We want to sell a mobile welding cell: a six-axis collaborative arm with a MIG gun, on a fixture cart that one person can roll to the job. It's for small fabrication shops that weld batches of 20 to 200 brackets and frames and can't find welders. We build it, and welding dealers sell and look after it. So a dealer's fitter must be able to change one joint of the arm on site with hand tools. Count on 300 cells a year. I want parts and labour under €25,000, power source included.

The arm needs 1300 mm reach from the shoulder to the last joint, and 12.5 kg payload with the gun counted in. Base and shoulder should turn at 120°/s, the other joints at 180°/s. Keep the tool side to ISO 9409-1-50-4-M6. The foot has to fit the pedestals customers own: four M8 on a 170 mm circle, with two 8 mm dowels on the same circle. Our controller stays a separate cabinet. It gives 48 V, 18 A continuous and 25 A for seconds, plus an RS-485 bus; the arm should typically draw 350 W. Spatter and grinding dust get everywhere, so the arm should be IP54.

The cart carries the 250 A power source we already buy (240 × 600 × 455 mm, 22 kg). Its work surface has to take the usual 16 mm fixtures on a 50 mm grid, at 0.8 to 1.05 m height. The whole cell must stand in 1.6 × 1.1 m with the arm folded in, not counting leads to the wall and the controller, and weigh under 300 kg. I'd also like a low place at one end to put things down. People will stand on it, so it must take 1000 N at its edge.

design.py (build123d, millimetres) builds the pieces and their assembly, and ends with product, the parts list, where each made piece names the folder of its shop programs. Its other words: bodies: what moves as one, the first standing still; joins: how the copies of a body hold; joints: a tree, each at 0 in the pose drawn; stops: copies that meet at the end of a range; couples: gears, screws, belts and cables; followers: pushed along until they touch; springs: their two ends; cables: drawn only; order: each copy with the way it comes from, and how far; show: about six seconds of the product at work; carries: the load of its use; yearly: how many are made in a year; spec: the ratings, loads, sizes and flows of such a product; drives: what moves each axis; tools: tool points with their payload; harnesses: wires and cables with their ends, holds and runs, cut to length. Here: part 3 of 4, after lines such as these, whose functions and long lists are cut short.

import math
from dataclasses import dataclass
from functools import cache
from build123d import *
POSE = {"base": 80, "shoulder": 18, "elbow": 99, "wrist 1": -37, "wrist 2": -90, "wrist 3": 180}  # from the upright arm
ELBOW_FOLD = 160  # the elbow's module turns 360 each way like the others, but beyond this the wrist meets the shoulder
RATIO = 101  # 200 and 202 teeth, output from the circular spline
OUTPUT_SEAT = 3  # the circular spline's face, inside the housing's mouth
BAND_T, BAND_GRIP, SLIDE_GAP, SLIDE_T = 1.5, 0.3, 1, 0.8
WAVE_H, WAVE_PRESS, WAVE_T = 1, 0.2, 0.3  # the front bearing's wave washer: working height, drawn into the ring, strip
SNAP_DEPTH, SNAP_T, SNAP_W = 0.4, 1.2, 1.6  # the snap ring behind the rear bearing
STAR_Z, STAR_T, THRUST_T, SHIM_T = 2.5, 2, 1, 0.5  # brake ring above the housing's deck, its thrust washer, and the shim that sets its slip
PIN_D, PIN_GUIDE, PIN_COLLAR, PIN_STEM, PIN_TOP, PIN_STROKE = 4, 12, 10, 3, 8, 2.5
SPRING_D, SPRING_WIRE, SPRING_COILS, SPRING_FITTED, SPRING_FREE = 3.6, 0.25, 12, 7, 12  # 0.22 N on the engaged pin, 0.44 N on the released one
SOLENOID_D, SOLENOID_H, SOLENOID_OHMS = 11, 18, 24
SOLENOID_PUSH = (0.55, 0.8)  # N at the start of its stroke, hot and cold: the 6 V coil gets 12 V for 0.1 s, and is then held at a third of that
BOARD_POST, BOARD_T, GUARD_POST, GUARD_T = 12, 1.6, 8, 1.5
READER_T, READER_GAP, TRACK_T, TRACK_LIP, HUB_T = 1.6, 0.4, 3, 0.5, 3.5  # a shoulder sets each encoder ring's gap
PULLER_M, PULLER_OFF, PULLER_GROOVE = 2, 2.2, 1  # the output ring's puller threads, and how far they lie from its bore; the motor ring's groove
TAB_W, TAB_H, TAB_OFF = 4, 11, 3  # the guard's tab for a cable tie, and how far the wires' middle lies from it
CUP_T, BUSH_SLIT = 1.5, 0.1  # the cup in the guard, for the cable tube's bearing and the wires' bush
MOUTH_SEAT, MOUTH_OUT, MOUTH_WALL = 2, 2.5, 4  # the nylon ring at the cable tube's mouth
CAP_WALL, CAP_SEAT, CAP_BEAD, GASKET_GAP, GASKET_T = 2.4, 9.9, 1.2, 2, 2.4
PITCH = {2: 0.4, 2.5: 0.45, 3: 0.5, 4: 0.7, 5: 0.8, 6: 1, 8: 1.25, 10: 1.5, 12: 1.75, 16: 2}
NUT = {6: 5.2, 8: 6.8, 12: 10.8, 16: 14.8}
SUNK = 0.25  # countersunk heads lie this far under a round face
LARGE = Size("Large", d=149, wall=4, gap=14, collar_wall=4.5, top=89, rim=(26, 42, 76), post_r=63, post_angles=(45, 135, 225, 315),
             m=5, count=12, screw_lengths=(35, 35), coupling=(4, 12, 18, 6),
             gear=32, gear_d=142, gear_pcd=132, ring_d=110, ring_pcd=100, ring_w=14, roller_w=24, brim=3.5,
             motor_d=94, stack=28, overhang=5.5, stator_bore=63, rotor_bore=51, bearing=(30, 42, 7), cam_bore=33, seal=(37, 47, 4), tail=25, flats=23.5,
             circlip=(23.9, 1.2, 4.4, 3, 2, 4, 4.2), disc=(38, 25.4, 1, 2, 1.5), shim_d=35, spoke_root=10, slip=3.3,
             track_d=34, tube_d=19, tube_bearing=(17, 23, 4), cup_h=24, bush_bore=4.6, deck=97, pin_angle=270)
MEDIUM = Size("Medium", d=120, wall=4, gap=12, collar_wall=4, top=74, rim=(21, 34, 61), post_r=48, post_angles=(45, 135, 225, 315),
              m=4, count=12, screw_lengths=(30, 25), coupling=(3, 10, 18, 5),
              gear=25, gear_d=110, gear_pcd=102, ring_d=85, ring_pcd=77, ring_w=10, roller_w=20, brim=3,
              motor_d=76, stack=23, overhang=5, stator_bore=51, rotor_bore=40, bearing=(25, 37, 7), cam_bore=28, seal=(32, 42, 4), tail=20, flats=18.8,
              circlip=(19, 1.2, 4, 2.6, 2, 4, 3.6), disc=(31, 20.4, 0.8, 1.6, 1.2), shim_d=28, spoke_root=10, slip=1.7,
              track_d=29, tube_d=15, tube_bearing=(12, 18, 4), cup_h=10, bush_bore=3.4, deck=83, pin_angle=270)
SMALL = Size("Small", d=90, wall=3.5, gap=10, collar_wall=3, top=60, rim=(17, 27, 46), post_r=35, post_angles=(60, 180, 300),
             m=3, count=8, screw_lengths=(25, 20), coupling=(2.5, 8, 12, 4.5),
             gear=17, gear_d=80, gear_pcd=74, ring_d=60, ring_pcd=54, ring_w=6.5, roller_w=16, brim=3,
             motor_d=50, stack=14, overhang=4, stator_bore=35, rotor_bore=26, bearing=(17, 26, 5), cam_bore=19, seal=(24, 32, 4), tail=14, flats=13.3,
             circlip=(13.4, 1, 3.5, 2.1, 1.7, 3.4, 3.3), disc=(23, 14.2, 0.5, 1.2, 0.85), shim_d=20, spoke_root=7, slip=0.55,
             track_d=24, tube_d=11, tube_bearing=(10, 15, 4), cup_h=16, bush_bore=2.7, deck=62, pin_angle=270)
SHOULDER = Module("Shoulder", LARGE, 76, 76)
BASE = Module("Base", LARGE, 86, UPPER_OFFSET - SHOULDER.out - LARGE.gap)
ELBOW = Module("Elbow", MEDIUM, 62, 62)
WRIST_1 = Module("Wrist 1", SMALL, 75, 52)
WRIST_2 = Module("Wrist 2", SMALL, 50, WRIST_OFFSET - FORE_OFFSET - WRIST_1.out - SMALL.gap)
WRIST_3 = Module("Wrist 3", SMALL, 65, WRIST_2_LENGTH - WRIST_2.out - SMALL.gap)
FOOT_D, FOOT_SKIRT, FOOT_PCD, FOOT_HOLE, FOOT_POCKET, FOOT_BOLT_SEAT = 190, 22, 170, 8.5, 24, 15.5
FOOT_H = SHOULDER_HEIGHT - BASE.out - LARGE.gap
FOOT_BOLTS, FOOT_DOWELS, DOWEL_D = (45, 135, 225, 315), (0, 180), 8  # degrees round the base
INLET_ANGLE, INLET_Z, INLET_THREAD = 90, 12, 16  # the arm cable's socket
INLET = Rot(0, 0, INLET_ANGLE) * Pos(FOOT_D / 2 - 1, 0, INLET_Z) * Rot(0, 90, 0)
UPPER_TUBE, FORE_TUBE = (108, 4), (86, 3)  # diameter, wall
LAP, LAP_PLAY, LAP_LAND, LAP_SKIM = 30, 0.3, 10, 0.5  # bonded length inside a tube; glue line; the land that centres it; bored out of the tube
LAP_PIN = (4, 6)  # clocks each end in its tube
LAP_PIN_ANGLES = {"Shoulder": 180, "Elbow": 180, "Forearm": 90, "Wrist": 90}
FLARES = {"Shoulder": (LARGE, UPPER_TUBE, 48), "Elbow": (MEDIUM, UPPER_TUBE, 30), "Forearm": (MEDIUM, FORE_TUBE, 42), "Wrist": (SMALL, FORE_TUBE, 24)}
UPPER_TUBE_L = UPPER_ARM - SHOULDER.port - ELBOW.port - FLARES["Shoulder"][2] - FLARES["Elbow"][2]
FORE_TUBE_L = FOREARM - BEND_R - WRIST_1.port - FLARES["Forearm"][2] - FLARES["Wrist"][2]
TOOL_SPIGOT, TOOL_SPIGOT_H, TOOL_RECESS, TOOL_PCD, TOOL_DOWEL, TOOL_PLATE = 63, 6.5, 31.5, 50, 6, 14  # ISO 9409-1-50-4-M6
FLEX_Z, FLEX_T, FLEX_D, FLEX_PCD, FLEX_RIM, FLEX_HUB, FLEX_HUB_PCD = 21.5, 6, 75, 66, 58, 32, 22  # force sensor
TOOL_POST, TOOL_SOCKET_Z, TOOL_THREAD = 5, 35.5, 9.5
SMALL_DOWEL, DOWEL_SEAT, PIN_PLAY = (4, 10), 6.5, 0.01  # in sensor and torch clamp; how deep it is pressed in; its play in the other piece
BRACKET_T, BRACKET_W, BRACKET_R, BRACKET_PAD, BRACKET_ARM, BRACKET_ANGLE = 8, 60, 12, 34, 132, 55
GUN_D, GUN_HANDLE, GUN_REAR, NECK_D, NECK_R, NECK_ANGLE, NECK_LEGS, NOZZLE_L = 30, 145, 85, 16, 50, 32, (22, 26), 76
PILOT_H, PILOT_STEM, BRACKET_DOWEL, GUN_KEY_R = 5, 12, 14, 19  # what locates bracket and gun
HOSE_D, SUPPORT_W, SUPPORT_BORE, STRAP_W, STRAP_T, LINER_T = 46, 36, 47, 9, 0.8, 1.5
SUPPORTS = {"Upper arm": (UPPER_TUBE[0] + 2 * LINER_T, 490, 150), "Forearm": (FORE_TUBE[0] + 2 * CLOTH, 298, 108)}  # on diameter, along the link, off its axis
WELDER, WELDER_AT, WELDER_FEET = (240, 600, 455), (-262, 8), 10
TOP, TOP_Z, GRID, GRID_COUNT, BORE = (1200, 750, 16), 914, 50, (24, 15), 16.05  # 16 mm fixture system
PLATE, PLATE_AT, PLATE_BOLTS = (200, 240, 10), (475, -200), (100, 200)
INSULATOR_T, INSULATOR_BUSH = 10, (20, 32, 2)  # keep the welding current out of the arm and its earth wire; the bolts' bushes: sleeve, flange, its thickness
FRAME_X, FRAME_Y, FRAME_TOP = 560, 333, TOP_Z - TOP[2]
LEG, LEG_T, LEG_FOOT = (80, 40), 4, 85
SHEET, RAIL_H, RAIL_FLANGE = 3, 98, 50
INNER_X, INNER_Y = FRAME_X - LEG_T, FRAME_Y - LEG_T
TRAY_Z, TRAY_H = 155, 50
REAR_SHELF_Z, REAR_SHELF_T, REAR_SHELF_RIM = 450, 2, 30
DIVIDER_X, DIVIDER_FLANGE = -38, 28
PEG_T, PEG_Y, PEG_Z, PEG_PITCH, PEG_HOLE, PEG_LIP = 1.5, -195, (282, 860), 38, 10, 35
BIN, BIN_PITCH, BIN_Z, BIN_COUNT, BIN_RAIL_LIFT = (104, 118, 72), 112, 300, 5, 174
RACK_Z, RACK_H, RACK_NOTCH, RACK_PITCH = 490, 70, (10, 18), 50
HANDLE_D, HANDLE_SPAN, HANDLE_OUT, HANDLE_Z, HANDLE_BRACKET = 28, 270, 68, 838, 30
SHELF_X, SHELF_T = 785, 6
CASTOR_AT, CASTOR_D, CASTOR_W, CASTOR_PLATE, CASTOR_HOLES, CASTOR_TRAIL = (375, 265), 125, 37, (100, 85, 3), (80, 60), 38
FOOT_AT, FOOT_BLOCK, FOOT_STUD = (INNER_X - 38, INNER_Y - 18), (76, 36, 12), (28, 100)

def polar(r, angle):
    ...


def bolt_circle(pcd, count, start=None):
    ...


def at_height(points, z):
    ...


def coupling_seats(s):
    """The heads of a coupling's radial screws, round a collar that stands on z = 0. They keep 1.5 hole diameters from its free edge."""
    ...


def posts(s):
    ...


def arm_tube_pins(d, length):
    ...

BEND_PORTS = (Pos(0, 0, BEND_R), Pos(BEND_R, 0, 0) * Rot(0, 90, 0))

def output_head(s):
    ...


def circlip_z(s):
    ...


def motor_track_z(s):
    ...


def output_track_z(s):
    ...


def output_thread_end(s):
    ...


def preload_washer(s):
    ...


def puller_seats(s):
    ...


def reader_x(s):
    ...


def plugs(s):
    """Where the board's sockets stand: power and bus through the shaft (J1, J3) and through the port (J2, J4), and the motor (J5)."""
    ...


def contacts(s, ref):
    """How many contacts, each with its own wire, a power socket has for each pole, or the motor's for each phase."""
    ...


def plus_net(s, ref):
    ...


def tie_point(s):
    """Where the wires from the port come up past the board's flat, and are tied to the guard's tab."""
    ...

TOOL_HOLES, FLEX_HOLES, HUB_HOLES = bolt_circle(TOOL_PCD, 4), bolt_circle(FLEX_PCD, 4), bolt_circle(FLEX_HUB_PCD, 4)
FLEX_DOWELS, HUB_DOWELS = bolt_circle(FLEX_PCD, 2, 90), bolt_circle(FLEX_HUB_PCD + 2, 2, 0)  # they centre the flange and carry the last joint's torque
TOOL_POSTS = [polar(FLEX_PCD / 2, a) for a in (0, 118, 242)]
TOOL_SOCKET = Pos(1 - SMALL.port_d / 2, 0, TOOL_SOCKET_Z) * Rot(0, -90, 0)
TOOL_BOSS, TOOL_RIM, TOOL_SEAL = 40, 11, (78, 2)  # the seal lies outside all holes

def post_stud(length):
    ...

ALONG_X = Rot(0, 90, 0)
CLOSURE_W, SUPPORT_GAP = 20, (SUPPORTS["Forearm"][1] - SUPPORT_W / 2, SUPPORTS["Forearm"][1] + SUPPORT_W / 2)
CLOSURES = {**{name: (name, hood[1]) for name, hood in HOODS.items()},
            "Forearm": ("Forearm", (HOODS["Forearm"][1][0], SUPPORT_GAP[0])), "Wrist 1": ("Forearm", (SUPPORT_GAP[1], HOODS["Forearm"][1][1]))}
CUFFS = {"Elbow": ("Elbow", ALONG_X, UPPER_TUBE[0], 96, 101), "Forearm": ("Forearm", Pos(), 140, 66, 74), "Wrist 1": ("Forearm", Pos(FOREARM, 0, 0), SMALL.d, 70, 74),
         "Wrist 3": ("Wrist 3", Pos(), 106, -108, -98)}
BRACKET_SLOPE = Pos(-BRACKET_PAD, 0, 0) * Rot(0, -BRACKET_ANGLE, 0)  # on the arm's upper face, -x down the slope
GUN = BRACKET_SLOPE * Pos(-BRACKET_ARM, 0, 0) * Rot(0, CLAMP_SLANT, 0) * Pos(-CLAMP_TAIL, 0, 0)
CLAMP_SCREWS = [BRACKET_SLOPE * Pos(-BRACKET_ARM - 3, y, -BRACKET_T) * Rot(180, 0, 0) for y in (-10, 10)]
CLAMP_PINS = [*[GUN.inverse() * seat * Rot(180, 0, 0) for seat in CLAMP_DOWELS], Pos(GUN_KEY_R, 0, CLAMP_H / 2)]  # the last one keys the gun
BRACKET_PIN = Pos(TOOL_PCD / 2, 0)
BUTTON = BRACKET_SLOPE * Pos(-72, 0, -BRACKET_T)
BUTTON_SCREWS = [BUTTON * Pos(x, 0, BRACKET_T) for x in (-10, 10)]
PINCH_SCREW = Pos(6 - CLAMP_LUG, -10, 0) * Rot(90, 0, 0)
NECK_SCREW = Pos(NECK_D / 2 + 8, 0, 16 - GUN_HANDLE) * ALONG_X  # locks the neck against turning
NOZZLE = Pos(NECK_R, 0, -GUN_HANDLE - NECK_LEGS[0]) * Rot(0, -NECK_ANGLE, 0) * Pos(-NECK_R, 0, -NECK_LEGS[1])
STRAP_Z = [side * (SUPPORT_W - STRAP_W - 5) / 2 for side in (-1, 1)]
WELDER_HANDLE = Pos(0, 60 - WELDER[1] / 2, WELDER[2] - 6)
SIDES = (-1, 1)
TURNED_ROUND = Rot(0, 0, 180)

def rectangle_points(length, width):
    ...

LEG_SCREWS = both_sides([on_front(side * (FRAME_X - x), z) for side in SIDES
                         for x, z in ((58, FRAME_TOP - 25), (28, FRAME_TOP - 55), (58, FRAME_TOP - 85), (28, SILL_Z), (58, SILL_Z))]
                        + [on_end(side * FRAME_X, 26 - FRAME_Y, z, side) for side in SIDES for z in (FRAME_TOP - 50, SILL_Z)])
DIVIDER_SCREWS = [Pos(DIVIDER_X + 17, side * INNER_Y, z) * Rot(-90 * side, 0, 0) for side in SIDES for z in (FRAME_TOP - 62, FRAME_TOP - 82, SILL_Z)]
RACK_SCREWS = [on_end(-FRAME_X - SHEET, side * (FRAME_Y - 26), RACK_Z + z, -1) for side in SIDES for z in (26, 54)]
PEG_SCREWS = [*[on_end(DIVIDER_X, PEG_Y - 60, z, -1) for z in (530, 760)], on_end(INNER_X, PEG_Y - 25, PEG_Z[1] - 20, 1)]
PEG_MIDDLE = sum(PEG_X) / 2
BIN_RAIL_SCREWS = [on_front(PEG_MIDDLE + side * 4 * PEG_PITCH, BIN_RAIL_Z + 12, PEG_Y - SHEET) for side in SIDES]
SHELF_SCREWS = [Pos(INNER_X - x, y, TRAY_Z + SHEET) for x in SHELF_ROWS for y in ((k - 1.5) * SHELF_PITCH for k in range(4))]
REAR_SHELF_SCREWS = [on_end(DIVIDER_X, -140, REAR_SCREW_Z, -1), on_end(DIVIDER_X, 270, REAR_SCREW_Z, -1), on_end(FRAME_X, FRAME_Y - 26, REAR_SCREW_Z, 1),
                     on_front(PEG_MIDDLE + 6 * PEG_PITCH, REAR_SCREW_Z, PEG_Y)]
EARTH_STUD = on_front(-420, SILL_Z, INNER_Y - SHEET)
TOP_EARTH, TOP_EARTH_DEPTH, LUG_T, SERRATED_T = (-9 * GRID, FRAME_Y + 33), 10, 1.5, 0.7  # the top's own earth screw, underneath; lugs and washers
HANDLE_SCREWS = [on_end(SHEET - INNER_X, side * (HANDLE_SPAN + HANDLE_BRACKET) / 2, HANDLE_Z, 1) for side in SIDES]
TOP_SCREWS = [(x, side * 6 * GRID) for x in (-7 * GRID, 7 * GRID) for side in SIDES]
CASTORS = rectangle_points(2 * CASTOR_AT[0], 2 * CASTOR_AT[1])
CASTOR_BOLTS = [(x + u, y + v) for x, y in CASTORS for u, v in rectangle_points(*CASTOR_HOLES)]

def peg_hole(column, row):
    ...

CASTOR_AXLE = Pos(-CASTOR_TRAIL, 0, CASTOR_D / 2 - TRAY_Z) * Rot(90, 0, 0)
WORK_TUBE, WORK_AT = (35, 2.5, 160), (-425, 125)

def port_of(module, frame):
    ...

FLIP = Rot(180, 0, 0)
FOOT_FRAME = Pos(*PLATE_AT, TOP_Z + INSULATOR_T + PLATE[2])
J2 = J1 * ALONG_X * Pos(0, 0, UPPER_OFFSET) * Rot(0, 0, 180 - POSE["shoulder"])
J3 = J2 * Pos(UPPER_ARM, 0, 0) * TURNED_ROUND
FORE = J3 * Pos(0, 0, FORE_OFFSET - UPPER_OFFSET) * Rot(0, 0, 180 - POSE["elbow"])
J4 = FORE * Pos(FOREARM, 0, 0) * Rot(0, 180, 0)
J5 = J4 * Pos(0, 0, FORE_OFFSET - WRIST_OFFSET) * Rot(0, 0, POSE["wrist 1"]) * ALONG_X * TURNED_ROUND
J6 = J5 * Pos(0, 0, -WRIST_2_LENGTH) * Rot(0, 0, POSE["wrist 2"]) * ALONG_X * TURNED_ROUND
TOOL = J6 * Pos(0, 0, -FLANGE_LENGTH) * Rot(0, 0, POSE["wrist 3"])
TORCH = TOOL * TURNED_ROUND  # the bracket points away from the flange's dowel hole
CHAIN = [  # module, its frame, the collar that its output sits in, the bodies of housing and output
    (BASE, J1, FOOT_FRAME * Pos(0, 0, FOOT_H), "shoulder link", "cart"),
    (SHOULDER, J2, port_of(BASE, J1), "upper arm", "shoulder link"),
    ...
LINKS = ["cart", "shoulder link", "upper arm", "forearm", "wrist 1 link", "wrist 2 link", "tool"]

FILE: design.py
# The torch's 1.1 kg count toward the payload. At full stretch, arm and payload then ask 276 N m of the shoulder and 133 of the elbow, which both hold without end
# (290 and 141 with the whole payload on top of the torch). Rated is the lesser of the motor's lasting torque x 101 x 0.75 and the gear's permissible average torque.
RATINGS = {  # joint: rated and peak N m, degrees a second; gear: N m at 2000 rpm, on average, at repeated peaks; motor: N m and A without end; grams
    LARGE: dict(rated=281, peak=330, speed=120, gear=(178, 281, 433), motor=3.8, amps=16, gear_g=(330, 440, 200, 950, 780), motor_g=900, bearing_g=24),
    MEDIUM: dict(rated=140, peak=150, speed=180, gear=(87, 140, 204), motor=1.9, amps=12.5, gear_g=(140, 180, 115, 470, 380), motor_g=520, bearing_g=22),
    SMALL: dict(rated=31, peak=54, speed=180, gear=(31, 51, 70), motor=0.42, amps=4.4, gear_g=(40, 65, 60, 215, 170), motor_g=150, bearing_g=8),
}
SUPPLY_AMPS, PEAK_AMPS = 18, 25  # the controller's limits at 48 V, without end and for seconds
WRIST_AMPS, TOOL_AMPS = 2.9, 0.5  # a wrist at rated torque and full speed; the tool board
FUSES = {MEDIUM: 10, SMALL: 7}  # A, on the 48 V that leaves a board by thinner wires: two AWG20 a pole bear 14 A, two AWG24 8 A, two contacts 12 A
FEEDS = {**dict.fromkeys((BASE, SHOULDER, ELBOW), SUPPLY_AMPS),  # A that reach each joint, for it and all beyond it
         **{wrist: round(TOOL_AMPS + (k + 1) * WRIST_AMPS, 1) for k, wrist in enumerate((WRIST_3, WRIST_2, WRIST_1))}}

PIECES, PLACES, BODIES = {}, {}, {link: [] for link in LINKS}
JOINS, JOINTS, CASTOR_JOINTS, STOPS, COUPLES, FOLLOWERS, DRIVES, SPRINGS, ORDER = [], [], [], [], [], [], [], [], []
ALUMINIUM, SHEET_ALUMINIUM, STEEL = "aluminium 6061-T6", "aluminium 5052-H32", "mild steel S235"
GREY, BLUE, BLACK, YELLOW, BRIGHT, ANODISED = "#9c9ea0 paint", "#9cc8e4 plastic", "#2b2b2d paint", "#e8c410 paint", "aluminium", "#232325 anodised"


def made(name, material, finish, **more):
    PIECES[name] = {"folder": name.lower().replace(" ", "_"), "material": material, "finish": finish, **more}
    return name


def bought(name, sold_as, material=None, finish=None, grams=None, **more):
    PIECES[name] = {key: value for key, value in {"bought": sold_as, "material": material, "finish": finish, "grams": grams, **more}.items() if value}
    return name


def put(name, body, *places):
    """Places copies of a piece on a body, and gives their names."""
    have = PLACES.setdefault(name, [])
    names = [f"{name}-{len(have) + k + 1}" for k in range(len(places))]
    have += places
    BODIES.setdefault(body, []).extend(names)
    return names


def point(frame, x=0, y=0, z=0):
    return [round(v, 4) for v in (frame * Pos(x, y, z)).position]


def way(frame, x=0, y=0, z=0):
    return [round(v, 7) for v in (frame * Pos(x, y, z)).position - frame.position]


def step(names, direction, travel, **more):
    return {"put": names, "from": direction, "travel": travel, **more}


def threads(seats, m, start, end, male=False, pitch=None):
    """Threads from start to end under each seat."""
    return [{"male": male, "d": m, "pitch": pitch or PITCH[m], "from": point(seat, z=-start), "to": point(seat, z=-end)} for seat in seats]


def fasten(name, body, seats, travel):
    """Places fasteners, and gives the steps that drive them: one for each direction."""
    alike = {}
    for copy, seat in zip(put(name, body, *seats), seats):
        alike.setdefault(tuple(way(seat, z=1)), []).append(copy)
    return [step(names, list(direction), travel) for direction, names in alike.items()]


def screw_in(kind, m, length, body, seats, clear=2):
    """Screws without a lock nut go in with medium threadlocker."""
    name = {"ISO4762": "Cap screw", "ISO7380": "Button screw", "ISO10642": "Countersunk screw"}[kind] + f" M{m}x{length}"
    return fasten(bought(name, f"{kind} M{m}x{length}"), body, seats, length + clear)


def hex_post(length):
    return bought(f"Post M3x{length}", f"male-female hexagon standoff M3 x {length} + {post_stud(length)}, 5.5 across flats, brass", "brass", "nickel",
                  round(0.2 * length + 0.2, 1),
                  threads=threads([Pos()], 3, 0.75, post_stud(length), male=True) + threads([Pos(0, 0, length)], 3, 0, post_stud(length)))


def join(how, first, *others):
    JOINS.extend([first, other, how] for other in others)


def dowels_in(piece, body, sizes, seats, depth):
    """The steps that press dowels so deep into the holes under the seats."""
    steps = fasten(bought("Dowel {}x{}".format(*sizes), "ISO2338 {}x{}".format(*sizes)), body, [seat * Pos(0, 0, -depth) for seat in seats], depth + 5)
    join("press", piece, *[copy for each in steps for copy in each["put"]])
    return steps


def couple(s, frame, body):
    """The steps that screw a spigot into the collar at frame and stretch the band over the screws."""
    steps = screw_in("ISO10642", *s.coupling[:2], body, [frame * seat for seat in coupling_seats(s)], {LARGE: 2, MEDIUM: 90, SMALL: 60}[s])
    return [*steps, {"put": put(made(f"{s.name} band", "rubber NBR", "black rubber"), body, frame * Pos(0, 0, -BAND_GRIP)), "in_place": "opened"}]


def slide_ring(s, frame, body):
    return step(put(made(f"{s.name} slide ring", "PTFE", "white plastic"), body, frame * Pos(0, 0, s.gap - SLIDE_T)), way(frame, z=1), 20)


FITTED = {}  # for each module, the copies that its wires meet

def build_joint(module, frame, mate, housed, output):
    """Places the inside of one joint, and gives the group in which it is built."""
    s, axis, rating = module.size, module.name.lower(), RATINGS[module.size]
    face, out = frame * Pos(0, 0, -module.out), mate * Pos(0, 0, s.gap)
    rotor_body, pin_body, plunger_body = f"{axis} rotor", f"{axis} brake pin", f"{axis} plunger"
    front, rear = way(frame, z=-1), way(frame, z=1)
    level = lambda z: face * Pos(0, 0, z)
    on_posts = lambda z: [face * p for p in at_height(posts(s), z)]
    pin_at = face * Pos(*polar(s.pin_r, s.pin_angle), s.deck)
    gear_seats = [p * FLIP for p in at_height(bolt_circle(s.gear_pcd, s.count), s.ledge)]
    output_seats = [p * FLIP for p in at_height(bolt_circle(s.ring_pcd, s.count, 0), 0)]
    gear = (f"strain wave reducer {s.gear}, high-torque hat type with crossed roller bearing, 100 to 1, "
            + "{1} N m permissible average ({0} nominal at 2000 rpm, {2} repeated peak)".format(*rating["gear"]))
    motor = f"frameless torque motor {s.motor_d} x {s.stack}, bore {s.rotor_bore}, {rating['motor']} N m, 48 V {rating['amps']} A, with axial leads"
    bearing = "sealed deep groove ball bearing, 68 series, {} x {} x {}".format(*s.bearing)
    tube_bearing = "sealed deep groove ball bearing, 67 series, {} x {} x {}".format(*s.tube_bearing)
    solenoid = f"tubular push solenoid 11 x 18, {SOLENOID_OHMS} ohms, 6 V 1.5 W without end and 12 V 6 W at 25% duty, stroke 2.5, with solder pins"
    gear_part = lambda name, k, **more: bought(f"{s.name} {name}", gear, "alloy steel", "bright steel", rating["gear_g"][k], **more)
    washer = "wave spring washer {:g} x {:g} x {:g}, free height 2.5".format(*preload_washer(s), WAVE_T)
    disc = "disc spring {} x {} x {}, free height {}".format(*s.disc)

    [housing] = put(made(f"{module.name} housing", "aluminium A356", GREY), housed, frame)
    stator = put(bought(f"{s.name} stator", motor, "laminated silicon steel", "steel", round(0.45 * rating["motor_g"])), housed, face)
    stator += put(bought(f"{s.name} end winding", motor, "copper, potted", "copper", round(0.13 * rating["motor_g"])), housed, level(s.stack_top),
                  level(s.stack_top - s.stack) * FLIP)
    [rotor] = put(bought(f"{s.name} rotor", motor, "steel ring with neodymium magnets", "nickel", round(0.29 * rating["motor_g"])), rotor_body, face)
    [shaft] = put(made(f"{s.name} motor shaft", "alloy steel 42CrMo4", "steel"), rotor_body, face)
    seats = [level(s.rear_seat), level(s.front_seat)]
    inners = put(bought(f"{s.name} bearing inner ring", bearing, "bearing steel", "steel", round(0.4 * rating["bearing_g"])), rotor_body, *seats)
    outer_ring = bought(f"{s.name} bearing outer ring", bearing, "bearing steel", "steel", round(0.6 * rating["bearing_g"]))
    outers = put(outer_ring, housed, seats[0]) + put(outer_ring, output, seats[1])
    preload = put(bought(f"{s.name} preload washer", washer, "spring steel", "bright steel", round(s.bearing[1] / 50, 1), flexible=True), output,
                  level(s.front_seat - WAVE_H))
    [snap] = put(bought(f"{s.name} snap ring", f"flat wire snap ring (circlip without lugs) for a {s.bearing[0]} mm shaft, {SNAP_T} thick", "spring steel",
                        "blackened steel", round(s.bearing[0] / 21, 1), flexible=True), rotor_body, level(s.lip))
    [shield] = put(made(f"{s.name} grease shield", ALUMINIUM, BRIGHT), housed, level(s.ledge))
    [seal] = put(bought(f"{s.name} shaft seal", "radial shaft seal without spring, {} x {} x {}".format(*s.seal), "rubber NBR", "black rubber",
                        round(s.seal[0] / 9)), housed, level(s.ledge))
    [cam] = put(gear_part("wave generator", 0), rotor_body, face)
    [spline] = put(gear_part("circular spline", 1), output, out)
    unit = [cam, spline, *put(gear_part("flexspline", 2), housed, face), *put(gear_part("roller bearing outer ring", 3), housed, face),
            *put(gear_part("roller bearing inner ring", 4, threads=threads(output_seats, s.m, OUTPUT_SEAT + s.ring_w, output_thread_end(s))), output, out),
            *put(bought(f"{s.name} lip seal", gear, "rubber NBR", "black rubber", 3), housed, face)]
    [flange] = put(made(f"{s.name} output flange", "aluminium 7075-T6", BRIGHT), output, out)
    [tube] = put(made(f"{s.name} cable tube", ALUMINIUM, BRIGHT), output, face)
    steady = [put(bought(f"{s.name} tube bearing {which} ring", tube_bearing, "bearing steel", "steel", round(s.tube_bearing[1] / 12, 1)), body,
                  level(s.guard - CUP_T))[0] for which, body in (("inner", output), ("outer", housed))]
    [cup] = put(made(f"{s.name} bearing cup", ALUMINIUM, BRIGHT), housed, level(s.guard))
    [bush] = put(bought(f"{s.name} cable bush", f"slit clamping grommet, bore {s.bush_bore}, for a {s.bush_hole} mm hole in {CUP_T} mm", "rubber NBR",
                        "black rubber", round(s.bush_hole ** 2 / 180, 1)), housed, level(s.guard + s.cup_h))
    [mouth] = put(made(f"{s.name} mouth ring", "PA6", "white plastic"), output, level(-s.gap))
    [guide] = put(bought("Brake pin bush", f"hardened press-fit bush DIN 179 A {PIN_D} x {PIN_GUIDE}", "hardened steel", "steel", 2.4), housed, pin_at)
    [spring] = put(made("Brake spring", "spring steel", "steel"), housed, pin_at * Pos(0, 0, -PIN_GUIDE - SPRING_FITTED))
    [pin] = put(made("Brake pin", "steel C45", "steel"), pin_body, pin_at)
    [star] = put(made(f"{s.name} brake ring", "alloy steel 42CrMo4", "blackened steel"), f"{axis} brake ring", level(s.deck + STAR_Z))
    [shim] = put(bought(f"{s.name} brake shim", f"shim ring DIN 988 {s.tail} x {s.shim_d} x {SHIM_T}, its thickness chosen for a slip of {s.slip} N m", "steel",
                        "steel", round(s.shim_d ** 2 / 650, 1)), rotor_body, level(s.brake_seat))
    friction = put(bought(f"{s.name} disc spring", disc, "spring steel", "blackened steel", round(s.disc[0] ** 2 * s.disc[2] / 280, 1)), rotor_body,
                   level(s.brake_seat + SHIM_T))
    [thrust] = put(made(f"{s.name} thrust washer", "spring steel", "steel"), rotor_body, level(circlip_z(s) - THRUST_T))
    [clip] = put(bought(f"{s.name} circlip", f"shaft circlip DIN 471 {s.tail} x {s.circlip[1]}", "spring steel", "blackened steel", round(s.tail ** 2 / 320, 1),
                        flexible=True), rotor_body, level(circlip_z(s)))
    [motor_track] = put(bought(f"{s.name} motor encoder ring", f"magnetic encoder ring {s.track_d}, bore {s.tail} H6, nonius tracks", "steel", "blackened steel",
                               7), rotor_body, level(motor_track_z(s)))
    [output_track] = put(bought(f"{s.name} output encoder ring", f"magnetic encoder ring {s.track_d}, bore {s.tube_bearing[0]} H6, absolute 18 bit", "steel",
                                "blackened steel", round(s.track_d / 2), threads=threads(puller_seats(s), PULLER_M, 0, HUB_T)), output,
                         level(output_track_z(s)))
    [board] = put(made(f"{s.name} drive board", "FR4", "green"), housed, level(s.board))
    readers = put(bought("Encoder reader", "magnetic nonius encoder reader, 3.3 V, SPI", "plastic", "black plastic", 0.1), housed,
                  level(s.board - READER_T) * Rot(0, 0, 90) * Pos(reader_x(s), 0),
                  *[level(s.board + BOARD_T) * Rot(0, 0, turn) * Pos(reader_x(s), 0) for turn in (180, 0)])
    [coil] = put(bought("Brake solenoid", solenoid, "steel", "zinc steel", 9), housed, pin_at * Pos(0, 0, BOARD_POST + BOARD_T))
    [plunger] = put(bought("Solenoid plunger", solenoid, "steel", "steel", 2), plunger_body, pin_at * Pos(0, 0, BOARD_POST + BOARD_T))
    [guard] = put(made(f"{s.name} guard", SHEET_ALUMINIUM, BRIGHT), housed, level(s.guard))
    FITTED[module] = dict(face=face, out=out, housing=housing, board=board, guard=guard, winding=stator[1], flange=flange, bush=bush)

    join("glue", housing, stator[0], outers[0], shield)
    join("glue", shaft, rotor)
    join("glue", guard, cup)
    join("glue", flange, mouth)
    join("press", housing, guide)
    join("press", shield, seal)
    join("press", cup, steady[1])
    join("press", tube, flange, output_track)
    join("press", shaft, cam, *inners, motor_track)
    JOINS.extend([retainer, shaft, "snap"] for retainer in (clip, snap))
    join("solder", board, coil, *readers)

    parent, child = sorted((housed, output), key=LINKS.index)
    reach = [-ELBOW_FOLD + POSE[axis], ELBOW_FOLD + POSE[axis]] if module is ELBOW else [-360, 360]
    JOINTS.extend([{"name": axis, "type": "hinge", "on": parent, "moves": child, "at": point(face), "axis": rear, "range": reach},
                   {"name": rotor_body, "type": "hinge", "on": housed, "moves": rotor_body, "at": point(seats[0]), "axis": rear},
                   {"name": f"{axis} brake slip", "type": "hinge", "on": rotor_body, "moves": f"{axis} brake ring", "at": point(face, z=s.deck + STAR_Z),
                    "axis": rear, "holds_by": [*friction, star]},
                   *[{"name": body, "type": "slide", "on": housed, "moves": body, "at": point(pin_at), "axis": rear, "range": [0, PIN_STROKE]}
                     for body in (plunger_body, pin_body)]])
    FOLLOWERS.append({"joint": pin_body, "between": [pin, plunger], "toward": 1})
    COUPLES.append({"follows": rotor_body, "drive": axis, "ratio": RATIO if child == output else -RATIO, "between": [cam, spline], "unit": True})
    DRIVES.extend([{"joint": axis, "by": [stator[0], rotor], "rated": rating["rated"], "peak": rating["peak"], "speed": rating["speed"], "brake": True},
                   {"joint": plunger_body, "by": [coil, plunger], "rated": SOLENOID_PUSH[0], "peak": SOLENOID_PUSH[1], "speed": 100}])
    STOPS.extend([{"joint": pin_body, "at": 0, "between": [pin, housing]}, {"joint": plunger_body, "at": PIN_STROKE, "between": [plunger, coil]}])
    SPRINGS.append({"copy": spring, "from": [housed, point(pin_at, z=-PIN_GUIDE - SPRING_FITTED)], "to": [pin_body, point(pin_at, z=-PIN_GUIDE)]})

    return {"group": axis, "steps": [
        {"put": [housing]}, step([guide], rear, 70), step(stator, front, s.d),
        {"group": f"{axis} shaft", "steps": [{"put": [shaft]}, step([rotor], rear, 70), step([inners[0], outers[0]], rear, 40), step([snap], rear, 30)]},
        step([f"@{axis} shaft"], front, s.d),
        {"group": f"{axis} shield", "steps": [{"put": [shield]}, step([seal], front, 10)]}, step([f"@{axis} shield"], front, 70), step(unit, front, 70),
        *screw_in("ISO4762", s.m, s.screw_lengths[0], housed, [face * p * Pos(0, 0, s.brim + s.roller_w) for p in gear_seats]),
        step([inners[1], outers[1]], front, 20),
        {"group": f"{axis} output", "steps": [{"put": [flange]}, step(preload, rear, 30), step([tube], rear, 30), step([mouth], front, 10)]},
        step([f"@{axis} output"], front, s.d + 20),
        *screw_in("ISO4762", s.m, s.screw_lengths[1], output, [out * Pos(0, 0, output_head(s)) * p for p in output_seats]),
        *[step([copy], rear, 70) for copy in (spring, pin, shim, *friction, star, thrust, clip, motor_track)],
        step(put(hex_post(BOARD_POST), housed, *on_posts(s.deck)), rear, 70),
        {"group": f"{axis} board", "steps": [{"put": [board]}, step(readers[:1], front, 10), step(readers[1:], rear, 10), step([coil, plunger], rear, 20)]},
        step([f"@{axis} board"], rear, 70), step([output_track], rear, 60), step(put(hex_post(GUARD_POST), housed, *on_posts(s.board + BOARD_T)), rear, 60),
        {"group": f"{axis} guard", "steps": [{"put": [guard]}, step([cup], front, s.cup_h + 10), step(steady, front, 10)]},
        step([f"@{axis} guard"], rear, 60),
        step(put(hex_post(module.cap_post), housed, *on_posts(s.guard + GUARD_T)), rear, 60)]}


def build_tube(name, sizes, length, body, ends):
    """An arm tube with its two ends, which are bonded in and pinned before the glue sets; ends gives each one's name and the collar that it sits in."""
    copies, (first, root) = [], ends[0]
    for end, frame in ends:
        copies += put(made(f"{end} tube end", ALUMINIUM, BRIGHT), body, frame)
    place = root * Pos(0, 0, FLARES[first][2]) * Rot(0, 0, LAP_PIN_ANGLES[first])
    [tube] = put(made(name, ALUMINIUM, BRIGHT), body, place)
    join("glue", tube, *copies)
    return {"group": name.lower(), "steps": [{"put": [tube]}, *[step([copy], way(frame, z=-1), LAP + 10) for copy, (_, frame) in zip(copies, ends)],
                                             *dowels_in(tube, body, LAP_PIN, [place * seat for seat in arm_tube_pins(sizes[0], length)], LAP_PIN[1])]}


ABOVE, BELOW, FRONT, BEHIND, LEFT, RIGHT = [0, 0, 1], [0, 0, -1], [0, -1, 0], [0, 1, 0], [-1, 0, 0], [1, 0, 0]
HERE = Pos()


def nut(m, locking=False):
    return bought(f"Lock nut M{m}", f"ISO7040 M{m}") if locking else bought(f"Nut M{m}", f"ISO4032 M{m}")


def serrated_washer():
    return bought("Serrated washer M6", "serrated lock washer DIN 6798 A 6.4", "spring steel", "zinc steel", 0.3)


def tie_mount(place, on):
    [mount] = put(bought("Tie mount", "cable tie mount 12.5 x 12.5", "PA6", "black plastic", 0.4), "cart", place)
    join("glue", on, mount)
    return step([mount], way(place, z=1), 10)


def nuts(name, places, drop, *aside):
    """The steps that bring each nut in from the long side that lies on its side of the pegboard, and up."""
    copies = put(name, "cart", *[place * FLIP * Rot(0, 0, 90) for place in places])
    return [{"put": [copy], "path": [[0, 0, -drop], *aside, [0, math.copysign(600, place.position.Y - PEG_Y), 0]]} for copy, place in zip(copies, places)]


def bay_of(place):
    """The middle of the cart's bay in which a place lies."""
    x, y, z = place.position
    return Vector((-300, 0, 550) if x < DIVIDER_X else (PEG_MIDDLE, PEG_Y - 85, 600) if y < PEG_Y else (PEG_MIDDLE, 100, REAR_SHELF_Z + math.copysign(150, z - REAR_SHELF_Z)))


def bolted(seats, grip, clear=2, length=16):
    """The steps that bolt sheets of that thickness in all; the lock nuts come through the bays, or from below."""
    steps = screw_in("ISO7380", 6, length, "cart", seats, clear)
    for seat in (seat * Pos(0, 0, -grip) * FLIP for seat in seats):
        off = seat * Pos(0, 0, 16)
        onward = [list(bay_of(off) - off.position)] if off.position.Z > TRAY_Z else []
        steps.append({"put": put(nut(6, locking=True), "cart", seat), "path": [way(seat, z=16), *onward]})
    return steps


def build_castor(name, frame):
    sold_as = "swivel castor with pedal that locks wheel and swivel, top plate {} x {}, {} x {} polyurethane, 200 kg".format(*CASTOR_PLATE[:2], CASTOR_D, CASTOR_W)
    fork, wheel, axle = f"{name} fork", f"{name} wheel", frame * CASTOR_AXLE
    CASTOR_JOINTS.extend([{"name": fork, "type": "hinge", "on": "cart", "moves": fork, "at": point(frame, z=-14), "axis": ABOVE},
                          {"name": wheel, "type": "hinge", "on": fork, "moves": wheel, "at": point(axle), "axis": way(axle, z=1)}])
    return step([*put(bought("Castor plate", sold_as, "steel", "zinc steel", 304), "cart", frame),
                 *put(bought("Castor fork", sold_as, "steel", "zinc steel", 548), fork, frame),
                 *put(bought("Castor wheel", sold_as, "polyurethane on nylon", "#7a2a22 plastic", 358), wheel, frame)], BELOW, 40)


def build_cart():
    panel = lambda name, *places, finish=BLACK, **more: put(made(name, STEEL, finish, **more), "cart", *places)
    ORDER.append({"put": panel("Tray", HERE)})
    ORDER.extend(build_castor(f"castor {k + 1}", Pos(x, y, TRAY_Z) * (TURNED_ROUND if x < 0 else HERE)) for k, (x, y) in enumerate(CASTORS))
    ORDER.extend([*screw_in("ISO7380", 8, 20, "cart", at_height(CASTOR_BOLTS, TRAY_Z + SHEET)),
                  *[{"put": put(nut(8, locking=True), "cart", Pos(x + u, y + v, TRAY_Z - CASTOR_PLATE[2]) * FLIP), "path": [[0, 0, -16], [0, v, 0]]}
                    for x, y in CASTORS for u, v in rectangle_points(*CASTOR_HOLES)],
                  *screw_in("ISO7380", 6, 25, "cart", [EARTH_STUD]), *fasten(serrated_washer(), "cart", [EARTH_STUD * Pos(0, 0, -SHEET) * FLIP], 25),
                  *fasten(nut(6), "cart", [EARTH_STUD * Pos(0, 0, -SHEET - SERRATED_T) * FLIP], 25),
                  step(panel("Divider", HERE), ABOVE, 100)])
    for k, (name, side, turn) in enumerate((name, side, turn) for name, side in (("Left leg", -1), ("Right leg", 1)) for turn in (HERE, TURNED_ROUND)):
        at = turn * Pos(side * FOOT_AT[0], -FOOT_AT[1])
        [leg], [block] = panel(name, turn), panel("Foot block", at * Pos(0, 0, LEG_FOOT))
        sold_as, hexagon = "levelling foot M12 x 100, base 80, 500 kg", at * Pos(0, 0, FOOT_STUD[0])  # drawn set and locked; it screws up 20 mm for rolling
        foot = [*put(bought("Levelling stud", sold_as, "steel", "zinc steel", 120, threads=threads([FLIP], 12, 0, FOOT_STUD[1], male=True)), "cart", hexagon),
                *put(bought("Levelling foot", sold_as, "steel", "zinc steel", 320), "cart", hexagon)]
        under, over = put(nut(12), "cart", at * Pos(0, 0, LEG_FOOT) * FLIP, at * Pos(0, 0, LEG_FOOT + FOOT_BLOCK[2]))
        join("weld", leg, block)  # MAG fillet
        ORDER.extend([{"group": f"leg {k + 1}", "steps": [{"put": [leg]}, step([block], BELOW, 30), step([under], BELOW, 20), step(foot, BELOW, 50),
                                                          step([over], ABOVE, 30)]},
                      step([f"@leg {k + 1}"], way(turn, side, -1), 60)])
    at_pegboard = [seat for seat in LEG_SCREWS if seat.position.X > INNER_X and seat.position.Y < PEG_Y and seat.position.Z > PEG_Z[0]]
    ORDER.extend([{"group": "pegboard", "steps": [{"put": panel("Pegboard", HERE, finish=YELLOW)}, step(panel("Bin rail", HERE, finish=YELLOW), FRONT, 40),
                                                  *bolted(BIN_RAIL_SCREWS, SHEET + PEG_T),
                                                  step(panel("Rear shelf", HERE), BEHIND, 40), *bolted(REAR_SHELF_SCREWS[3:], PEG_T + REAR_SHELF_T)]},
                  step(["@pegboard"], ABOVE, 640), *bolted(REAR_SHELF_SCREWS[:2], SHEET + REAR_SHELF_T), *bolted(REAR_SHELF_SCREWS[2:3], LEG_T + REAR_SHELF_T),
                  step(panel("End rail", HERE, TURNED_ROUND), ABOVE, 120), *bolted(PEG_SCREWS, SHEET + PEG_T), *bolted(at_pegboard, LEG_T + SHEET + PEG_T),
                  step(panel("Front rail", HERE) + panel("Rear rail", TURNED_ROUND), ABOVE, 120),
                  *bolted([seat for seat in LEG_SCREWS if seat not in at_pegboard], LEG_T + SHEET), *bolted(DIVIDER_SCREWS, 2 * SHEET),
                  step(panel("Clamp rack", HERE), LEFT, 40), *bolted(RACK_SCREWS, SHEET + LEG_T),
                  step(put(made("End shelf", "structural steel S355", BLACK), "cart", HERE), BELOW, 10), *bolted(SHELF_SCREWS, SHEET + SHELF_T, TRAY_H + 10, 20)])
    top = put(made("Table top", "structural steel S355", "blackened steel"), "cart", Pos(0, 0, TOP_Z))
    brackets = put(made("Handle bracket", ALUMINIUM, ANODISED), "cart",
                   *[Pos(-INNER_X, side * HANDLE_SPAN / 2, HANDLE_Z) * Rot(90 * side, 0, 0) for side in SIDES])
    bar = put(made("Handle", "stainless steel 304", "stainless steel"), "cart", Pos(-INNER_X - HANDLE_OUT, HANDLE_SPAN / 2 + 20, HANDLE_Z) * Rot(90, 0, 0))
    ORDER.extend([{"group": "handle", "steps": [{"put": bar}, step(brackets[:1], FRONT, 30), step(brackets[1:], BEHIND, 30)]}, step(["@handle"], LEFT, 40),
                  *screw_in("ISO7380", 8, 16, "cart", HANDLE_SCREWS, 40),
                  step(top, ABOVE, 40),
                  *screw_in("ISO10642", 8, 30, "cart", at_height(TOP_SCREWS, TOP_Z - SUNK)),
                  *nuts(nut(8, locking=True), at_height(TOP_SCREWS, FRAME_TOP - SHEET), 120)])
    bolts = [FOOT_FRAME * Pos(x, y) for x, y in rectangle_points(*PLATE_BOLTS)]
    [plate] = put(made("Arm plate", STEEL, BLACK), "cart", FOOT_FRAME)
    bush, flange = bought("Insulating bush", "flanged insulating bush for M16, glass-epoxy", "glass-epoxy laminate", "white plastic", 6), INSULATOR_BUSH[2]
    ORDER.extend([step(put(made("Insulating plate", "acetal (POM)", "#1c46a0 plastic"), "cart", FOOT_FRAME * Pos(0, 0, -PLATE[2])), ABOVE, 30), step([plate], ABOVE, 30),
                  *dowels_in(plate, "cart", (DOWEL_D, 18), [FOOT_FRAME * Pos(*polar(FOOT_PCD / 2, a)) for a in FOOT_DOWELS], PLATE[2] - 1),
                  step(put(bush, "cart", *bolts), ABOVE, 30), *fasten(bought("Washer M16", "ISO7089 M16"), "cart", [b * Pos(0, 0, flange) for b in bolts], 20),
                  *screw_in("ISO4762", 16, 65, "cart", [b * Pos(0, 0, flange + 3) for b in bolts]),
                  *nuts(nut(16), [Pos(b.position.X, b.position.Y, FRAME_TOP - SHEET * (b.position.Y < RAIL_FLANGE - INNER_Y)) for b in bolts], 120, [-100, 0, 0])])
    for name in ("Cap screw M16x65", "Button screw M6x16", "Button screw M6x20", "Button screw M8x20"):
        PIECES[name]["finish"] = "blackened steel"


def build_tool():
    """The force sensor between the last output and the tool flange."""
    up, on_flexure = way(TOOL, z=1), FLEX_Z + FLEX_T
    flange = put(made("Tool flange", "aluminium 7075-T6", BRIGHT), "tool", TOOL)
    housing = put(made("Sensor housing", ALUMINIUM, BRIGHT), "tool", TOOL)
    [flexure] = put(made("Sensor flexure", "aluminium 7075-T6", BRIGHT), "tool", TOOL * Pos(0, 0, FLEX_Z))
    [foil] = put(bought("Strain gauge foil", "strain gauge foil, six half bridges of 1 kilohm, with leads", "polyimide", "#c87a28 plastic", 0.5), "tool",
                 TOOL * Pos(0, 0, on_flexure))
    socket = bought("Tool socket", "circular connector M8 A, 8 pins, panel, front mount, with leads, 30 V, 1.5 A", "brass", "nickel", 5,
                    threads=threads([HERE], 8, 0, 6, male=True, pitch=0.5))
    join("glue", flexure, foil)
    return {"group": "tool", "steps": [
        {"put": flange}, *dowels_in(*flange, "tool", SMALL_DOWEL, [TOOL * p for p in at_height(HUB_DOWELS, FLEX_Z)], DOWEL_SEAT),
        step(put(bought("Sensor seal", "ORING {}x{}".format(*TOOL_SEAL)), "tool", TOOL * Pos(0, 0, TOOL_RIM + 1.5)), up, 20),
        {"group": "sensor housing",
         "steps": [{"put": housing}, *dowels_in(*housing, "tool", SMALL_DOWEL, [TOOL * p for p in at_height(FLEX_DOWELS, FLEX_Z)], DOWEL_SEAT)]},
        step(["@sensor housing"], up, 20), step([flexure], up, 40), step([foil], up, 40),
        *screw_in("ISO7380", 4, 12, "tool", [TOOL * p for p in at_height(FLEX_HOLES, on_flexure)]),
        *screw_in("ISO7380", 5, 14, "tool", [TOOL * p for p in at_height(HUB_HOLES, on_flexure)]),
        step(put(socket, "tool", TOOL * TOOL_SOCKET), way(TOOL * TOOL_SOCKET, z=1), 20),
        step(put(hex_post(TOOL_POST), "tool", *[TOOL * p for p in at_height(TOOL_POSTS, on_flexure)]), up, 40),
        step(put(made("Tool board", "FR4", "green"), "tool", TOOL * Pos(0, 0, on_flexure + TOOL_POST)), up, 30),
        *screw_in("ISO7380", 3, 5, "tool", [TOOL * p for p in at_height(TOOL_POSTS, on_flexure + TOOL_POST + BOARD_T)])]}


BASE_TIE = FOOT_FRAME * Rot(0, 0, INLET_ANGLE) * Pos(37, 0, FOOT_H) * FLIP


def build_arm():
    base, shoulder, elbow, wrist_1, wrist_2, wrist_3 = [build_joint(*link) for link in CHAIN]
    mates = {module: (module.size, mate, output) for module, _, mate, _, output in CHAIN}
    inlet = bought("Arm socket",
                   "circular connector M17, 8 pins, panel, front mount in an M16 x 1.5 hole, with leads, earth contact bonded to the shell, 60 V, 14 A a contact",
                   "brass", "nickel", 25, threads=threads([HERE], INLET_THREAD, 0, 6, male=True, pitch=1.5))

    def attach(group, s, collar_frame, body, side, order=ORDER):
        """side 1: the group's spigot enters the collar; -1: the group's collar goes over the spigot."""
        order.extend([group, step(["@" + group["group"]], way(collar_frame, z=side), 40), *couple(s, collar_frame, body)])

    def attach_output(group, module, side, order=ORDER):
        s, mate, body = mates[module]
        order.append({**slide_ring(s, mate, body), "from": way(mate, z=side)})
        attach(group, s, mate, body, side, order)

    upper = [("Shoulder", port_of(SHOULDER, J2)), ("Elbow", port_of(ELBOW, J3))]
    fore = [("Forearm", FORE * BEND_PORTS[1]), ("Wrist", port_of(WRIST_1, J4))]
    base["steps"].append(tie_mount(BASE_TIE, FITTED[BASE]["flange"]))
    # Foot and base joint are coupled on the bench, where the socket's leads are threaded and tied through the foot's open sole.
    pedestal = [{"put": put(made("Foot", ALUMINIUM, BRIGHT), "cart", FOOT_FRAME)}, step(put(inlet, "cart", FOOT_FRAME * INLET), way(INLET, z=1), 20)]
    attach_output(base, BASE, 1, pedestal)
    ORDER.extend([{"group": "pedestal", "steps": pedestal}, step(["@pedestal"], ABOVE, 40)])
    for angle in FOOT_BOLTS:  # they come in from the side, under the base's port
        [bolt] = screw_in("ISO4762", 8, 25, "cart", [FOOT_FRAME * Pos(*polar(FOOT_PCD / 2, angle), FOOT_BOLT_SEAT)])
        ORDER.append({"put": bolt["put"], "path": [[0, 0, 36], [*polar(FOOT_D, angle), 0]]})
    attach_output(shoulder, SHOULDER, 1)
    attach(build_tube("Upper tube", UPPER_TUBE, UPPER_TUBE_L, "upper arm", upper), LARGE, upper[0][1], "upper arm", 1)
    attach(elbow, MEDIUM, upper[1][1], "upper arm", -1)
    [bend] = put(made("Elbow bend", "aluminium A356", GREY), "forearm", FORE)
    tube = build_tube("Forearm tube", FORE_TUBE, FORE_TUBE_L, "forearm", fore)
    tube["steps"] += [step([bend], way(FORE, x=-1), 40), *couple(MEDIUM, fore[0][1], "forearm")]
    attach_output(tube, ELBOW, -1)
    attach(wrist_1, SMALL, fore[1][1], "forearm", -1)
    attach_output(wrist_2, WRIST_1, -1)
    attach_output(wrist_3, WRIST_2, -1)
    attach_output(build_tool(), WRIST_3, -1)
    for module, frame, _, body, _ in CHAIN:  # the wires slide freely in the cable tubes until all couplings are shut; then come the slit bushes, and the caps
        s = module.size
        ORDER.extend([{"put": [FITTED[module]["bush"]], "in_place": "opened"},
                      step(put(made(f"{s.name} gasket", "silicone", "#9cc8e4 rubber"), body, frame), way(frame, z=1), 70),
                      step(put(made(f"{s.name} cap", "PP", BLUE), body, frame), way(frame, z=1), 70),
                      *screw_in("ISO7380", 3, 6, body, [frame * p for p in at_height(posts(s), s.top - CAP_SEAT + 2)])])


SUPPORT_FRAMES = {"Upper arm": J2 * Pos(SUPPORTS["Upper arm"][1], 0, 0) * ALONG_X * Rot(0, 0, 90) * FLIP,
                  "Forearm": FORE * Pos(SUPPORTS["Forearm"][1], 0, 0) * ALONG_X * Rot(0, 0, 90) * FLIP}
WELDER_FRAME = Pos(*WELDER_AT, TRAY_Z + SHEET + WELDER_FEET)
EARTH_LUG = EARTH_STUD * Pos(0, 0, -SHEET - SERRATED_T - NUT[6]) * FLIP
TOP_LUG = Pos(*TOP_EARTH, FRAME_TOP - SERRATED_T) * FLIP
BOND_TIES = [Pos(LEG[0] / 2 - FRAME_X, FRAME_Y, z) * Rot(-90, 0, 90) for z in (280, 540, 800)]  # behind the rear left leg
WORK_CLAMP = Pos(TOP[0] / 2, -GRID / 2, TOP_Z)
WELDER_PANEL = WELDER_FRAME * Pos(0, WELDER[1] / 2 - 10, 0)

def build_welding_gear():
    for name, frame, body in (("Elbow", J3, "upper arm"), ("Forearm", FORE, "forearm"), ("Wrist 2", J5, "wrist 1 link"), ("Wrist 3", J6, "wrist 2 link")):
        halves = [put(made(f"{name} jacket {half}", "fabric", "#c9c9c9 fabric"), body, frame)[0] for half in ("left", "right")]
        tapes = [put(bought(f"{where} {kind}", f"flame-retardant hook-and-loop {sold_as}", "fabric", "#b4b4b4 fabric", 6), body, frame)[0]
                 for kind, sold_as, table in (("closure", f"tape {CLOSURE_W} mm", CLOSURES), ("cuff", "cinch strap", CUFFS)) for where in table if table[where][0] == name]
        join("sew", *halves, *tapes)
        ORDER.extend([*[step([half], way(frame, y=side), 90) for half, side in zip(halves, (1, -1))], *[{"put": [tape], "in_place": "tied"} for tape in tapes]])
    ORDER.append({"put": put(bought("Support liner", f"self-adhesive rubber strip {SUPPORT_W} x {LINER_T}", "rubber EPDM", "black rubber", 22), "upper arm",
                             SUPPORT_FRAMES["Upper arm"]), "in_place": "wound"})
    join("glue", "Upper tube-1", "Support liner-1")
    for name, gripped in (("Upper arm", "Support liner-1"), ("Forearm", "Forearm jacket left-1")):
        frame, sold_as = SUPPORT_FRAMES[name], f"hose support with saddle, for a tube of {SUPPORTS[name][0]:g} mm"
        straps = put(bought(f"{name} support strap", f"worm-drive hose clip {SUPPORTS[name][0]:g} x {STRAP_W}", "stainless steel", "stainless steel", 30,
                            flexible=True), name.lower(), *[frame * Pos(0, 0, z) for z in STRAP_Z])
        ORDER.extend([step(put(bought(f"{name} cable support", sold_as, "PA6", "black plastic", 70), name.lower(), frame), way(frame, x=1), 40),
                      {"put": straps, "in_place": "opened"}])
        JOINS.extend([strap, gripped, "clamp"] for strap in straps)
    gun, sold_as = TORCH * GUN, "air-cooled MIG gun with keyed body, 250 A, 32 degree neck, for 1.2 mm wire"
    in_handle = lambda male: threads([HERE], NECK_D, GUN_HANDLE - 25, GUN_HANDLE, male, pitch=1)
    in_nozzle = lambda place, male: threads([place], NECK_D, 0, 24, male, pitch=1)
    in_neck = lambda place, male: threads([place], 8, 22, 30, male)
    # The conductor and the insulation in handle and neck aren't drawn, and tip and diffuser are one piece
    parts = [*put(bought("Gun handle", sold_as, "PA6", "black plastic", 420, threads=in_handle(False) + threads([NECK_SCREW], 6, 1, 8)), "tool", gun),
             *put(bought("Gun neck", sold_as, "stainless steel", "black plastic", 180,
                         threads=in_handle(True) + in_nozzle(NOZZLE, True) + in_neck(NOZZLE, False)), "tool", gun),
             *put(bought("Gun nozzle", sold_as, "copper", "nickel", 70, threads=in_nozzle(HERE, False)), "tool", gun * NOZZLE),
             *put(bought("Contact tip", sold_as, "copper", "copper", 25, threads=in_neck(HERE, True)), "tool", gun * NOZZLE)]
    [clamp] = put(made("Torch clamp", ALUMINIUM, ANODISED), "tool", gun)
    button = bought("Teach button", "free-drive paddle switch, 24 V, with lead", "PA6", "black plastic", 60,
                    threads=threads([Pos(x, 0) for x in (-10, 10)], 4, 0, 10))
    join("clamp", clamp, parts[0])
    [bracket] = put(made("Torch bracket", SHEET_ALUMINIUM, ANODISED), "tool", TORCH)
    [pilot] = put(made("Bracket pilot", ALUMINIUM, BRIGHT), "tool", TORCH)
    join("press", bracket, pilot)
    ORDER.extend([{"group": "bracket", "steps": [{"put": [bracket]}, step([pilot], way(TORCH, z=1), 20),
                                                 *dowels_in(bracket, "tool", (TOOL_DOWEL, BRACKET_DOWEL), [TORCH * BRACKET_PIN], BRACKET_T)]},
                  step(["@bracket"], way(TORCH, z=-1), 30),
                  *screw_in("ISO4762", 6, 16, "tool", [TORCH * p * FLIP for p in at_height(TOOL_HOLES, -BRACKET_T)]),
                  {"group": "gun", "steps": [{"put": [clamp]}, *dowels_in(clamp, "tool", SMALL_DOWEL, [gun * seat for seat in CLAMP_PINS], DOWEL_SEAT),
                                             step(parts[:1], way(gun, z=1), GUN_HANDLE + 20),
                                             *screw_in("ISO4762", 5, 20, "tool", [gun * PINCH_SCREW]),
                                             step(parts[1:2], way(gun, z=-1), 30), *screw_in("ISO7380", 6, 8, "tool", [gun * NECK_SCREW]),
                                             *[step([part], way(gun * NOZZLE, z=-1), 80) for part in parts[:1:-1]]]},
                  step(["@gun"], way(TORCH * BRACKET_SLOPE, z=1), 20), *screw_in("ISO4762", 5, 16, "tool", [TORCH * p for p in CLAMP_SCREWS]),
                  step(put(button, "tool", TORCH * BUTTON), way(TORCH * BUTTON, z=-1), 20),
                  *screw_in("ISO7380", 4, 16, "tool", [TORCH * p for p in BUTTON_SCREWS])])
    PIECES["Button screw M6x8"]["finish"] = "blackened steel"
    sold_as = "MIG power source with wire feeder, 250 A, with mains switch, fuse, thermal cut-out and gas valve"
    welder = [*put(bought("Welder case", sold_as, "steel", "#0f68a8 paint", 20500), "cart", WELDER_FRAME),
              *put(bought("Welder grille", sold_as, "steel", BLACK, 600), "cart", WELDER_FRAME * Pos(0, 10 - WELDER[1] / 2, 0)),
              *put(bought("Welder panel", sold_as, "steel", BLACK, 800), "cart", WELDER_PANEL),
              *put(bought("Welder handle", sold_as, "PA6", "black plastic", 100), "cart", WELDER_FRAME * WELDER_HANDLE)]
    join("rests", welder[0], "Tray-1")
    join("snap", *welder)
    ORDER.append({"put": welder, "path": [[0, 0, TRAY_H + 10], [0, -700, 0]]})
    work_clamp = put(bought("Work clamp", "screw earth clamp, 300 A", "brass", "brass", 250), "cart", WORK_CLAMP)
    join("clamp", *work_clamp, "Table top-1")
    ORDER.extend([step(work_clamp, RIGHT, 30), *[tie_mount(place, "Right leg-2") for place in BOND_TIES],
                  *fasten(serrated_washer(), "cart", [TOP_LUG * Pos(0, 0, -SERRATED_T)], 20), *screw_in("ISO7380", 6, 10, "cart", [TOP_LUG * Pos(0, 0, LUG_T)]),
                  *fasten(nut(6, locking=True), "cart", [EARTH_LUG * Pos(0, 0, 2 * LUG_T)], 20)])


def lay_out_fixtures():
    def rest(name, place, supports, *path):
        [copy] = put(name, "cart", place)
        join("rests", copy, *supports)
        ORDER.append({"put": [copy], "path": [list(move) for move in path]})
        return copy

    def hooks(*holes):
        copies = put(bought("Peg hook", "clip-in pegboard hook 75 mm", "zinc steel", "zinc steel", 30), "cart",
                     *[Pos(x, PEG_Y, z) for x, z in (peg_hole(*hole) for hole in holes)])
        JOINS.extend([hook, "Pegboard-1", "snap"] for hook in copies)
        ORDER.append(step(copies, FRONT, 10))
        return copies

    kit = lambda name, sold_as, finish, grams, material="steel": bought(name, sold_as, material, finish, grams)
    for x in sorted(((k - (BIN_COUNT - 1) / 2) * BIN_PITCH for k in range(BIN_COUNT)), key=abs, reverse=True):
        place, path = Pos(PEG_MIDDLE + x, PEG_Y, BIN_Z), [*[[-x / 3, 0, 0]] * (x != 0), [0, -200, 0]]
        [box] = put(bought("Bin", "clip-on storage bin {} x {} x {}".format(*BIN), "PP", "#f0cc12 plastic", 90), "cart", place)
        join("snap", box, "Bin rail-1")
        ORDER.append({"put": [box], "path": [[0, 0, 9], *path]})
        for across in (-16, 14) * (x <= BIN_PITCH):
            rest(kit("Lock bolt", "ball lock bolt, 16 mm system", "blackened steel", 210), place * Pos(across, -66, 15) * Rot(90, 0, 0), [box], (0, 0, 85),
                 *path)
    hooks((10, 11), (12, 11), (11, 9), (12, 7))
    hung = [(kit("Vee block", "vee block 54 mm", "aluminium", 200, "aluminium"), 8, [(3, 5), (6, 5), (9, 6), (11, 6)]),
            (kit("Angle stop", "right angle bracket 150 x 90", "blackened steel", 900), 30, [(5, 10), (8, 11)]),
            (kit("Flat stop", "slotted straight stop 170 mm", "zinc steel", 290), 58, [(3, 11), (7, 6)])]
    hooked = [(name, out, peg_hole(column, row), hooks((column, row), *[(column + 1, row - 3)] * (name == "Angle stop")))
              for name, out, holes in hung for column, row in holes]
    for name, out, (x, z), supports in hooked:
        rest(name, Pos(x, PEG_Y - out, z - 17), supports, (0, -200, 0))
    for name, notches in ((kit("Bar clamp", "insert bar clamp 180 mm", "zinc steel", 350), (1, 0)),
                          (kit("Locking pliers", "locking C-clamp pliers 250 mm", "zinc steel", 520), (-3, -4, -5))):
        for k in notches:
            rest(name, Pos(-FRAME_X - SHEET / 2, k * RACK_PITCH, RACK_Z + RACK_H - RACK_NOTCH[1]), ["Clamp rack-1"], (0, 0, 28 if k < 0 else 20), (-120, 0, 0))
    work, table = Pos(*WORK_AT, TOP_Z), ["Table top-1"]
    # Fence and side clamp stand in the table's bores, which take the clamping force; the clamp is drawn shut, with post, spindle and pad as one
    rest(kit("Fence", "stop bar 170 mm with two 16 mm pins", "blackened steel", 1100), work * Pos(GRID, 0), table, (0, 0, 15), (200, 0, 0))
    tube = bought("Work tube", "square tube {0} x {0} x {1}, {2} long".format(*WORK_TUBE), STEEL, "steel", 390, prop=True)
    ORDER.extend(step(put(tube, "cart", work * Pos(side * WORK_TUBE[0] / 2, 0, WORK_TUBE[0] / 2)), FRONT, 200) for side in SIDES)
    post, sold_as = work * Pos(-2 * GRID, -GRID / 2), "side clamp, 16 mm system"
    rest(kit("Side clamp", sold_as, "blackened steel", 450), post, table, (0, 0, 25))
    knob = put(kit("Clamp knob", sold_as, "aluminium", 40, "aluminium"), "cart", post * Pos(-11, 0, 22) * Rot(0, -90, 0))
    ORDER[-1]["put"] += knob


build_cart()
build_arm()
build_welding_gear()
lay_out_fixtures()

# ================================================================ wiring
HARNESSES, CABLES = [], []
WIRE_LENGTHS = {"Inlet": 110, "Base": 218, "Shoulder": 218, "Upper arm": 580, "Forearm": 745, "Wrist 1": 162, "Wrist 2": 162, "Wrist 3": 136, "Tool": 9, "Gauges": 21,
                "Work lead": 1720, "Mains cord": 345, "Gas hose": 345, "Welder control": 345, "Earth lead": 295}
PLUG_LENGTHS = {LARGE: {"J1": 75, "J2": 30, "J3": 80, "J4": 31, "J5": 82}, MEDIUM: {"J1": 52, "J2": 30, "J3": 57, "J4": 31, "J5": 77},
                SMALL: {"J1": 43, "J2": 30, "J3": 50, "J4": 31, "J5": 68}}  # from each plug to its hold
# The motor's leads are glued to the notch's side with silicone, clear of the brake ring: their length up to there, the bundle across; how far under the deck
NOTCH_LEADS, NOTCH_BED = {LARGE: (17, 5), MEDIUM: (16, 5), SMALL: (14, 2.8)}, 2.5
BOND_LENGTHS = (140, 261, 130)  # stud to first tie, between the ties, last tie to the top
ALIKE = "like plugs have the same pin order, and those from the port reach only their own sockets"


def on_board(module, ref, **more):
    return {"board": FITTED[module]["board"], "ref": ref, **more}


def loop_height(s, ref):
    """How high the wires of a plug arch."""
    return s.guard + s.cup_h + 5 if ref in ("J1", "J3") else s.board + {"J2": 27, "J4": 24, "J5": 27 if s is SMALL else 34}[ref]


def at_board(module, power, bus, name, hold, over, after):
    """A link's end at a drive board: its two plugs, the hold that takes twist and pull off them, and the still loops between."""
    s, face = module.size, FITTED[module]["face"]
    ends, runs = {}, []
    for kind, ref, cover in (("power", power, {}), ("bus", bus, {"cover": "twisted"})):
        x, y = plugs(s)[ref]
        ends[f"{name} {kind}"] = on_board(module, ref, keyed=ALIKE, after=after)
        runs.append({"via": [f"{name} {kind}", PLUG_LENGTHS[s][ref], point(face, (x + over[0]) / 2, (y + over[1]) / 2, loop_height(s, ref)), name], **cover})
    return dict(name=name, ends=ends, hold={**hold, "after": after}, runs=runs, plus=plus_net(s, power),
                power=[f"{name} power.{k + 1}" for k in range(2 * contacts(s, power))], bus=[f"{name} bus.1", f"{name} bus.2"])


def through_shaft(module):
    """The plugs pass cable tube and cup while the bush is out. Only in a wrist do the four crimped power contacts get their housing afterwards, on the bench."""
    s, face, bush = module.size, FITTED[module]["face"], FITTED[module]["bush"]
    hold = {"by": bush, "at": point(face, z=s.guard + s.cup_h - CUP_T / 2), "along": way(face, z=1)}
    end = at_board(module, "J1", "J3", "bush", hold, (0, 0), bush)
    if s is SMALL:
        end["ends"]["bush power"]["fitted_in_place"] = True
    return {**end, "way": [point(face, z=z) for z in (s.deck, -s.gap - MOUTH_OUT)]}


def through_port(module, after, name="tie"):
    """These plugs are where the arm parts at a coupling. They come in by the port; the tie is reached under the open cap, or through the port before it is coupled."""
    s, face, guard, at = module.size, FITTED[module]["face"], FITTED[module]["guard"], tie_point(module.size)
    hold = {"tie": guard, "at": point(face, *at, s.guard + TAB_H / 2), "along": way(face, z=1)}
    return {**at_board(module, "J2", "J4", name, hold, at, after), "way": [point(face, at[0] + 2, at[1], s.board)]}


def from_inlet():
    """The socket comes with two leads on each power contact; their plugs pass its hole in the foot."""
    inlet = FOOT_FRAME * INLET
    leads = {"on": "Arm socket-1", "by": "lead", "at": point(inlet, z=-6), "out": way(inlet, z=-1), "row": way(inlet, y=1), "pitch": 1.9}
    return dict(name="tie", ends={"inlet": leads}, hold={"tie": "Tie mount-1", "at": point(BASE_TIE, z=6.5), "along": way(BASE_TIE, x=1)},
                runs=[["inlet", WIRE_LENGTHS["Inlet"], point(inlet, z=-36), point(BASE_TIE, 16, 0, 30), "tie"]], plus="+48V",
                power=[f"inlet.{pin}" for pin in (1, 3, 2, 4) for _ in range(2)], bus=["inlet.5", "inlet.6"], way=[point(BASE_TIE, -22, 0, 16)])
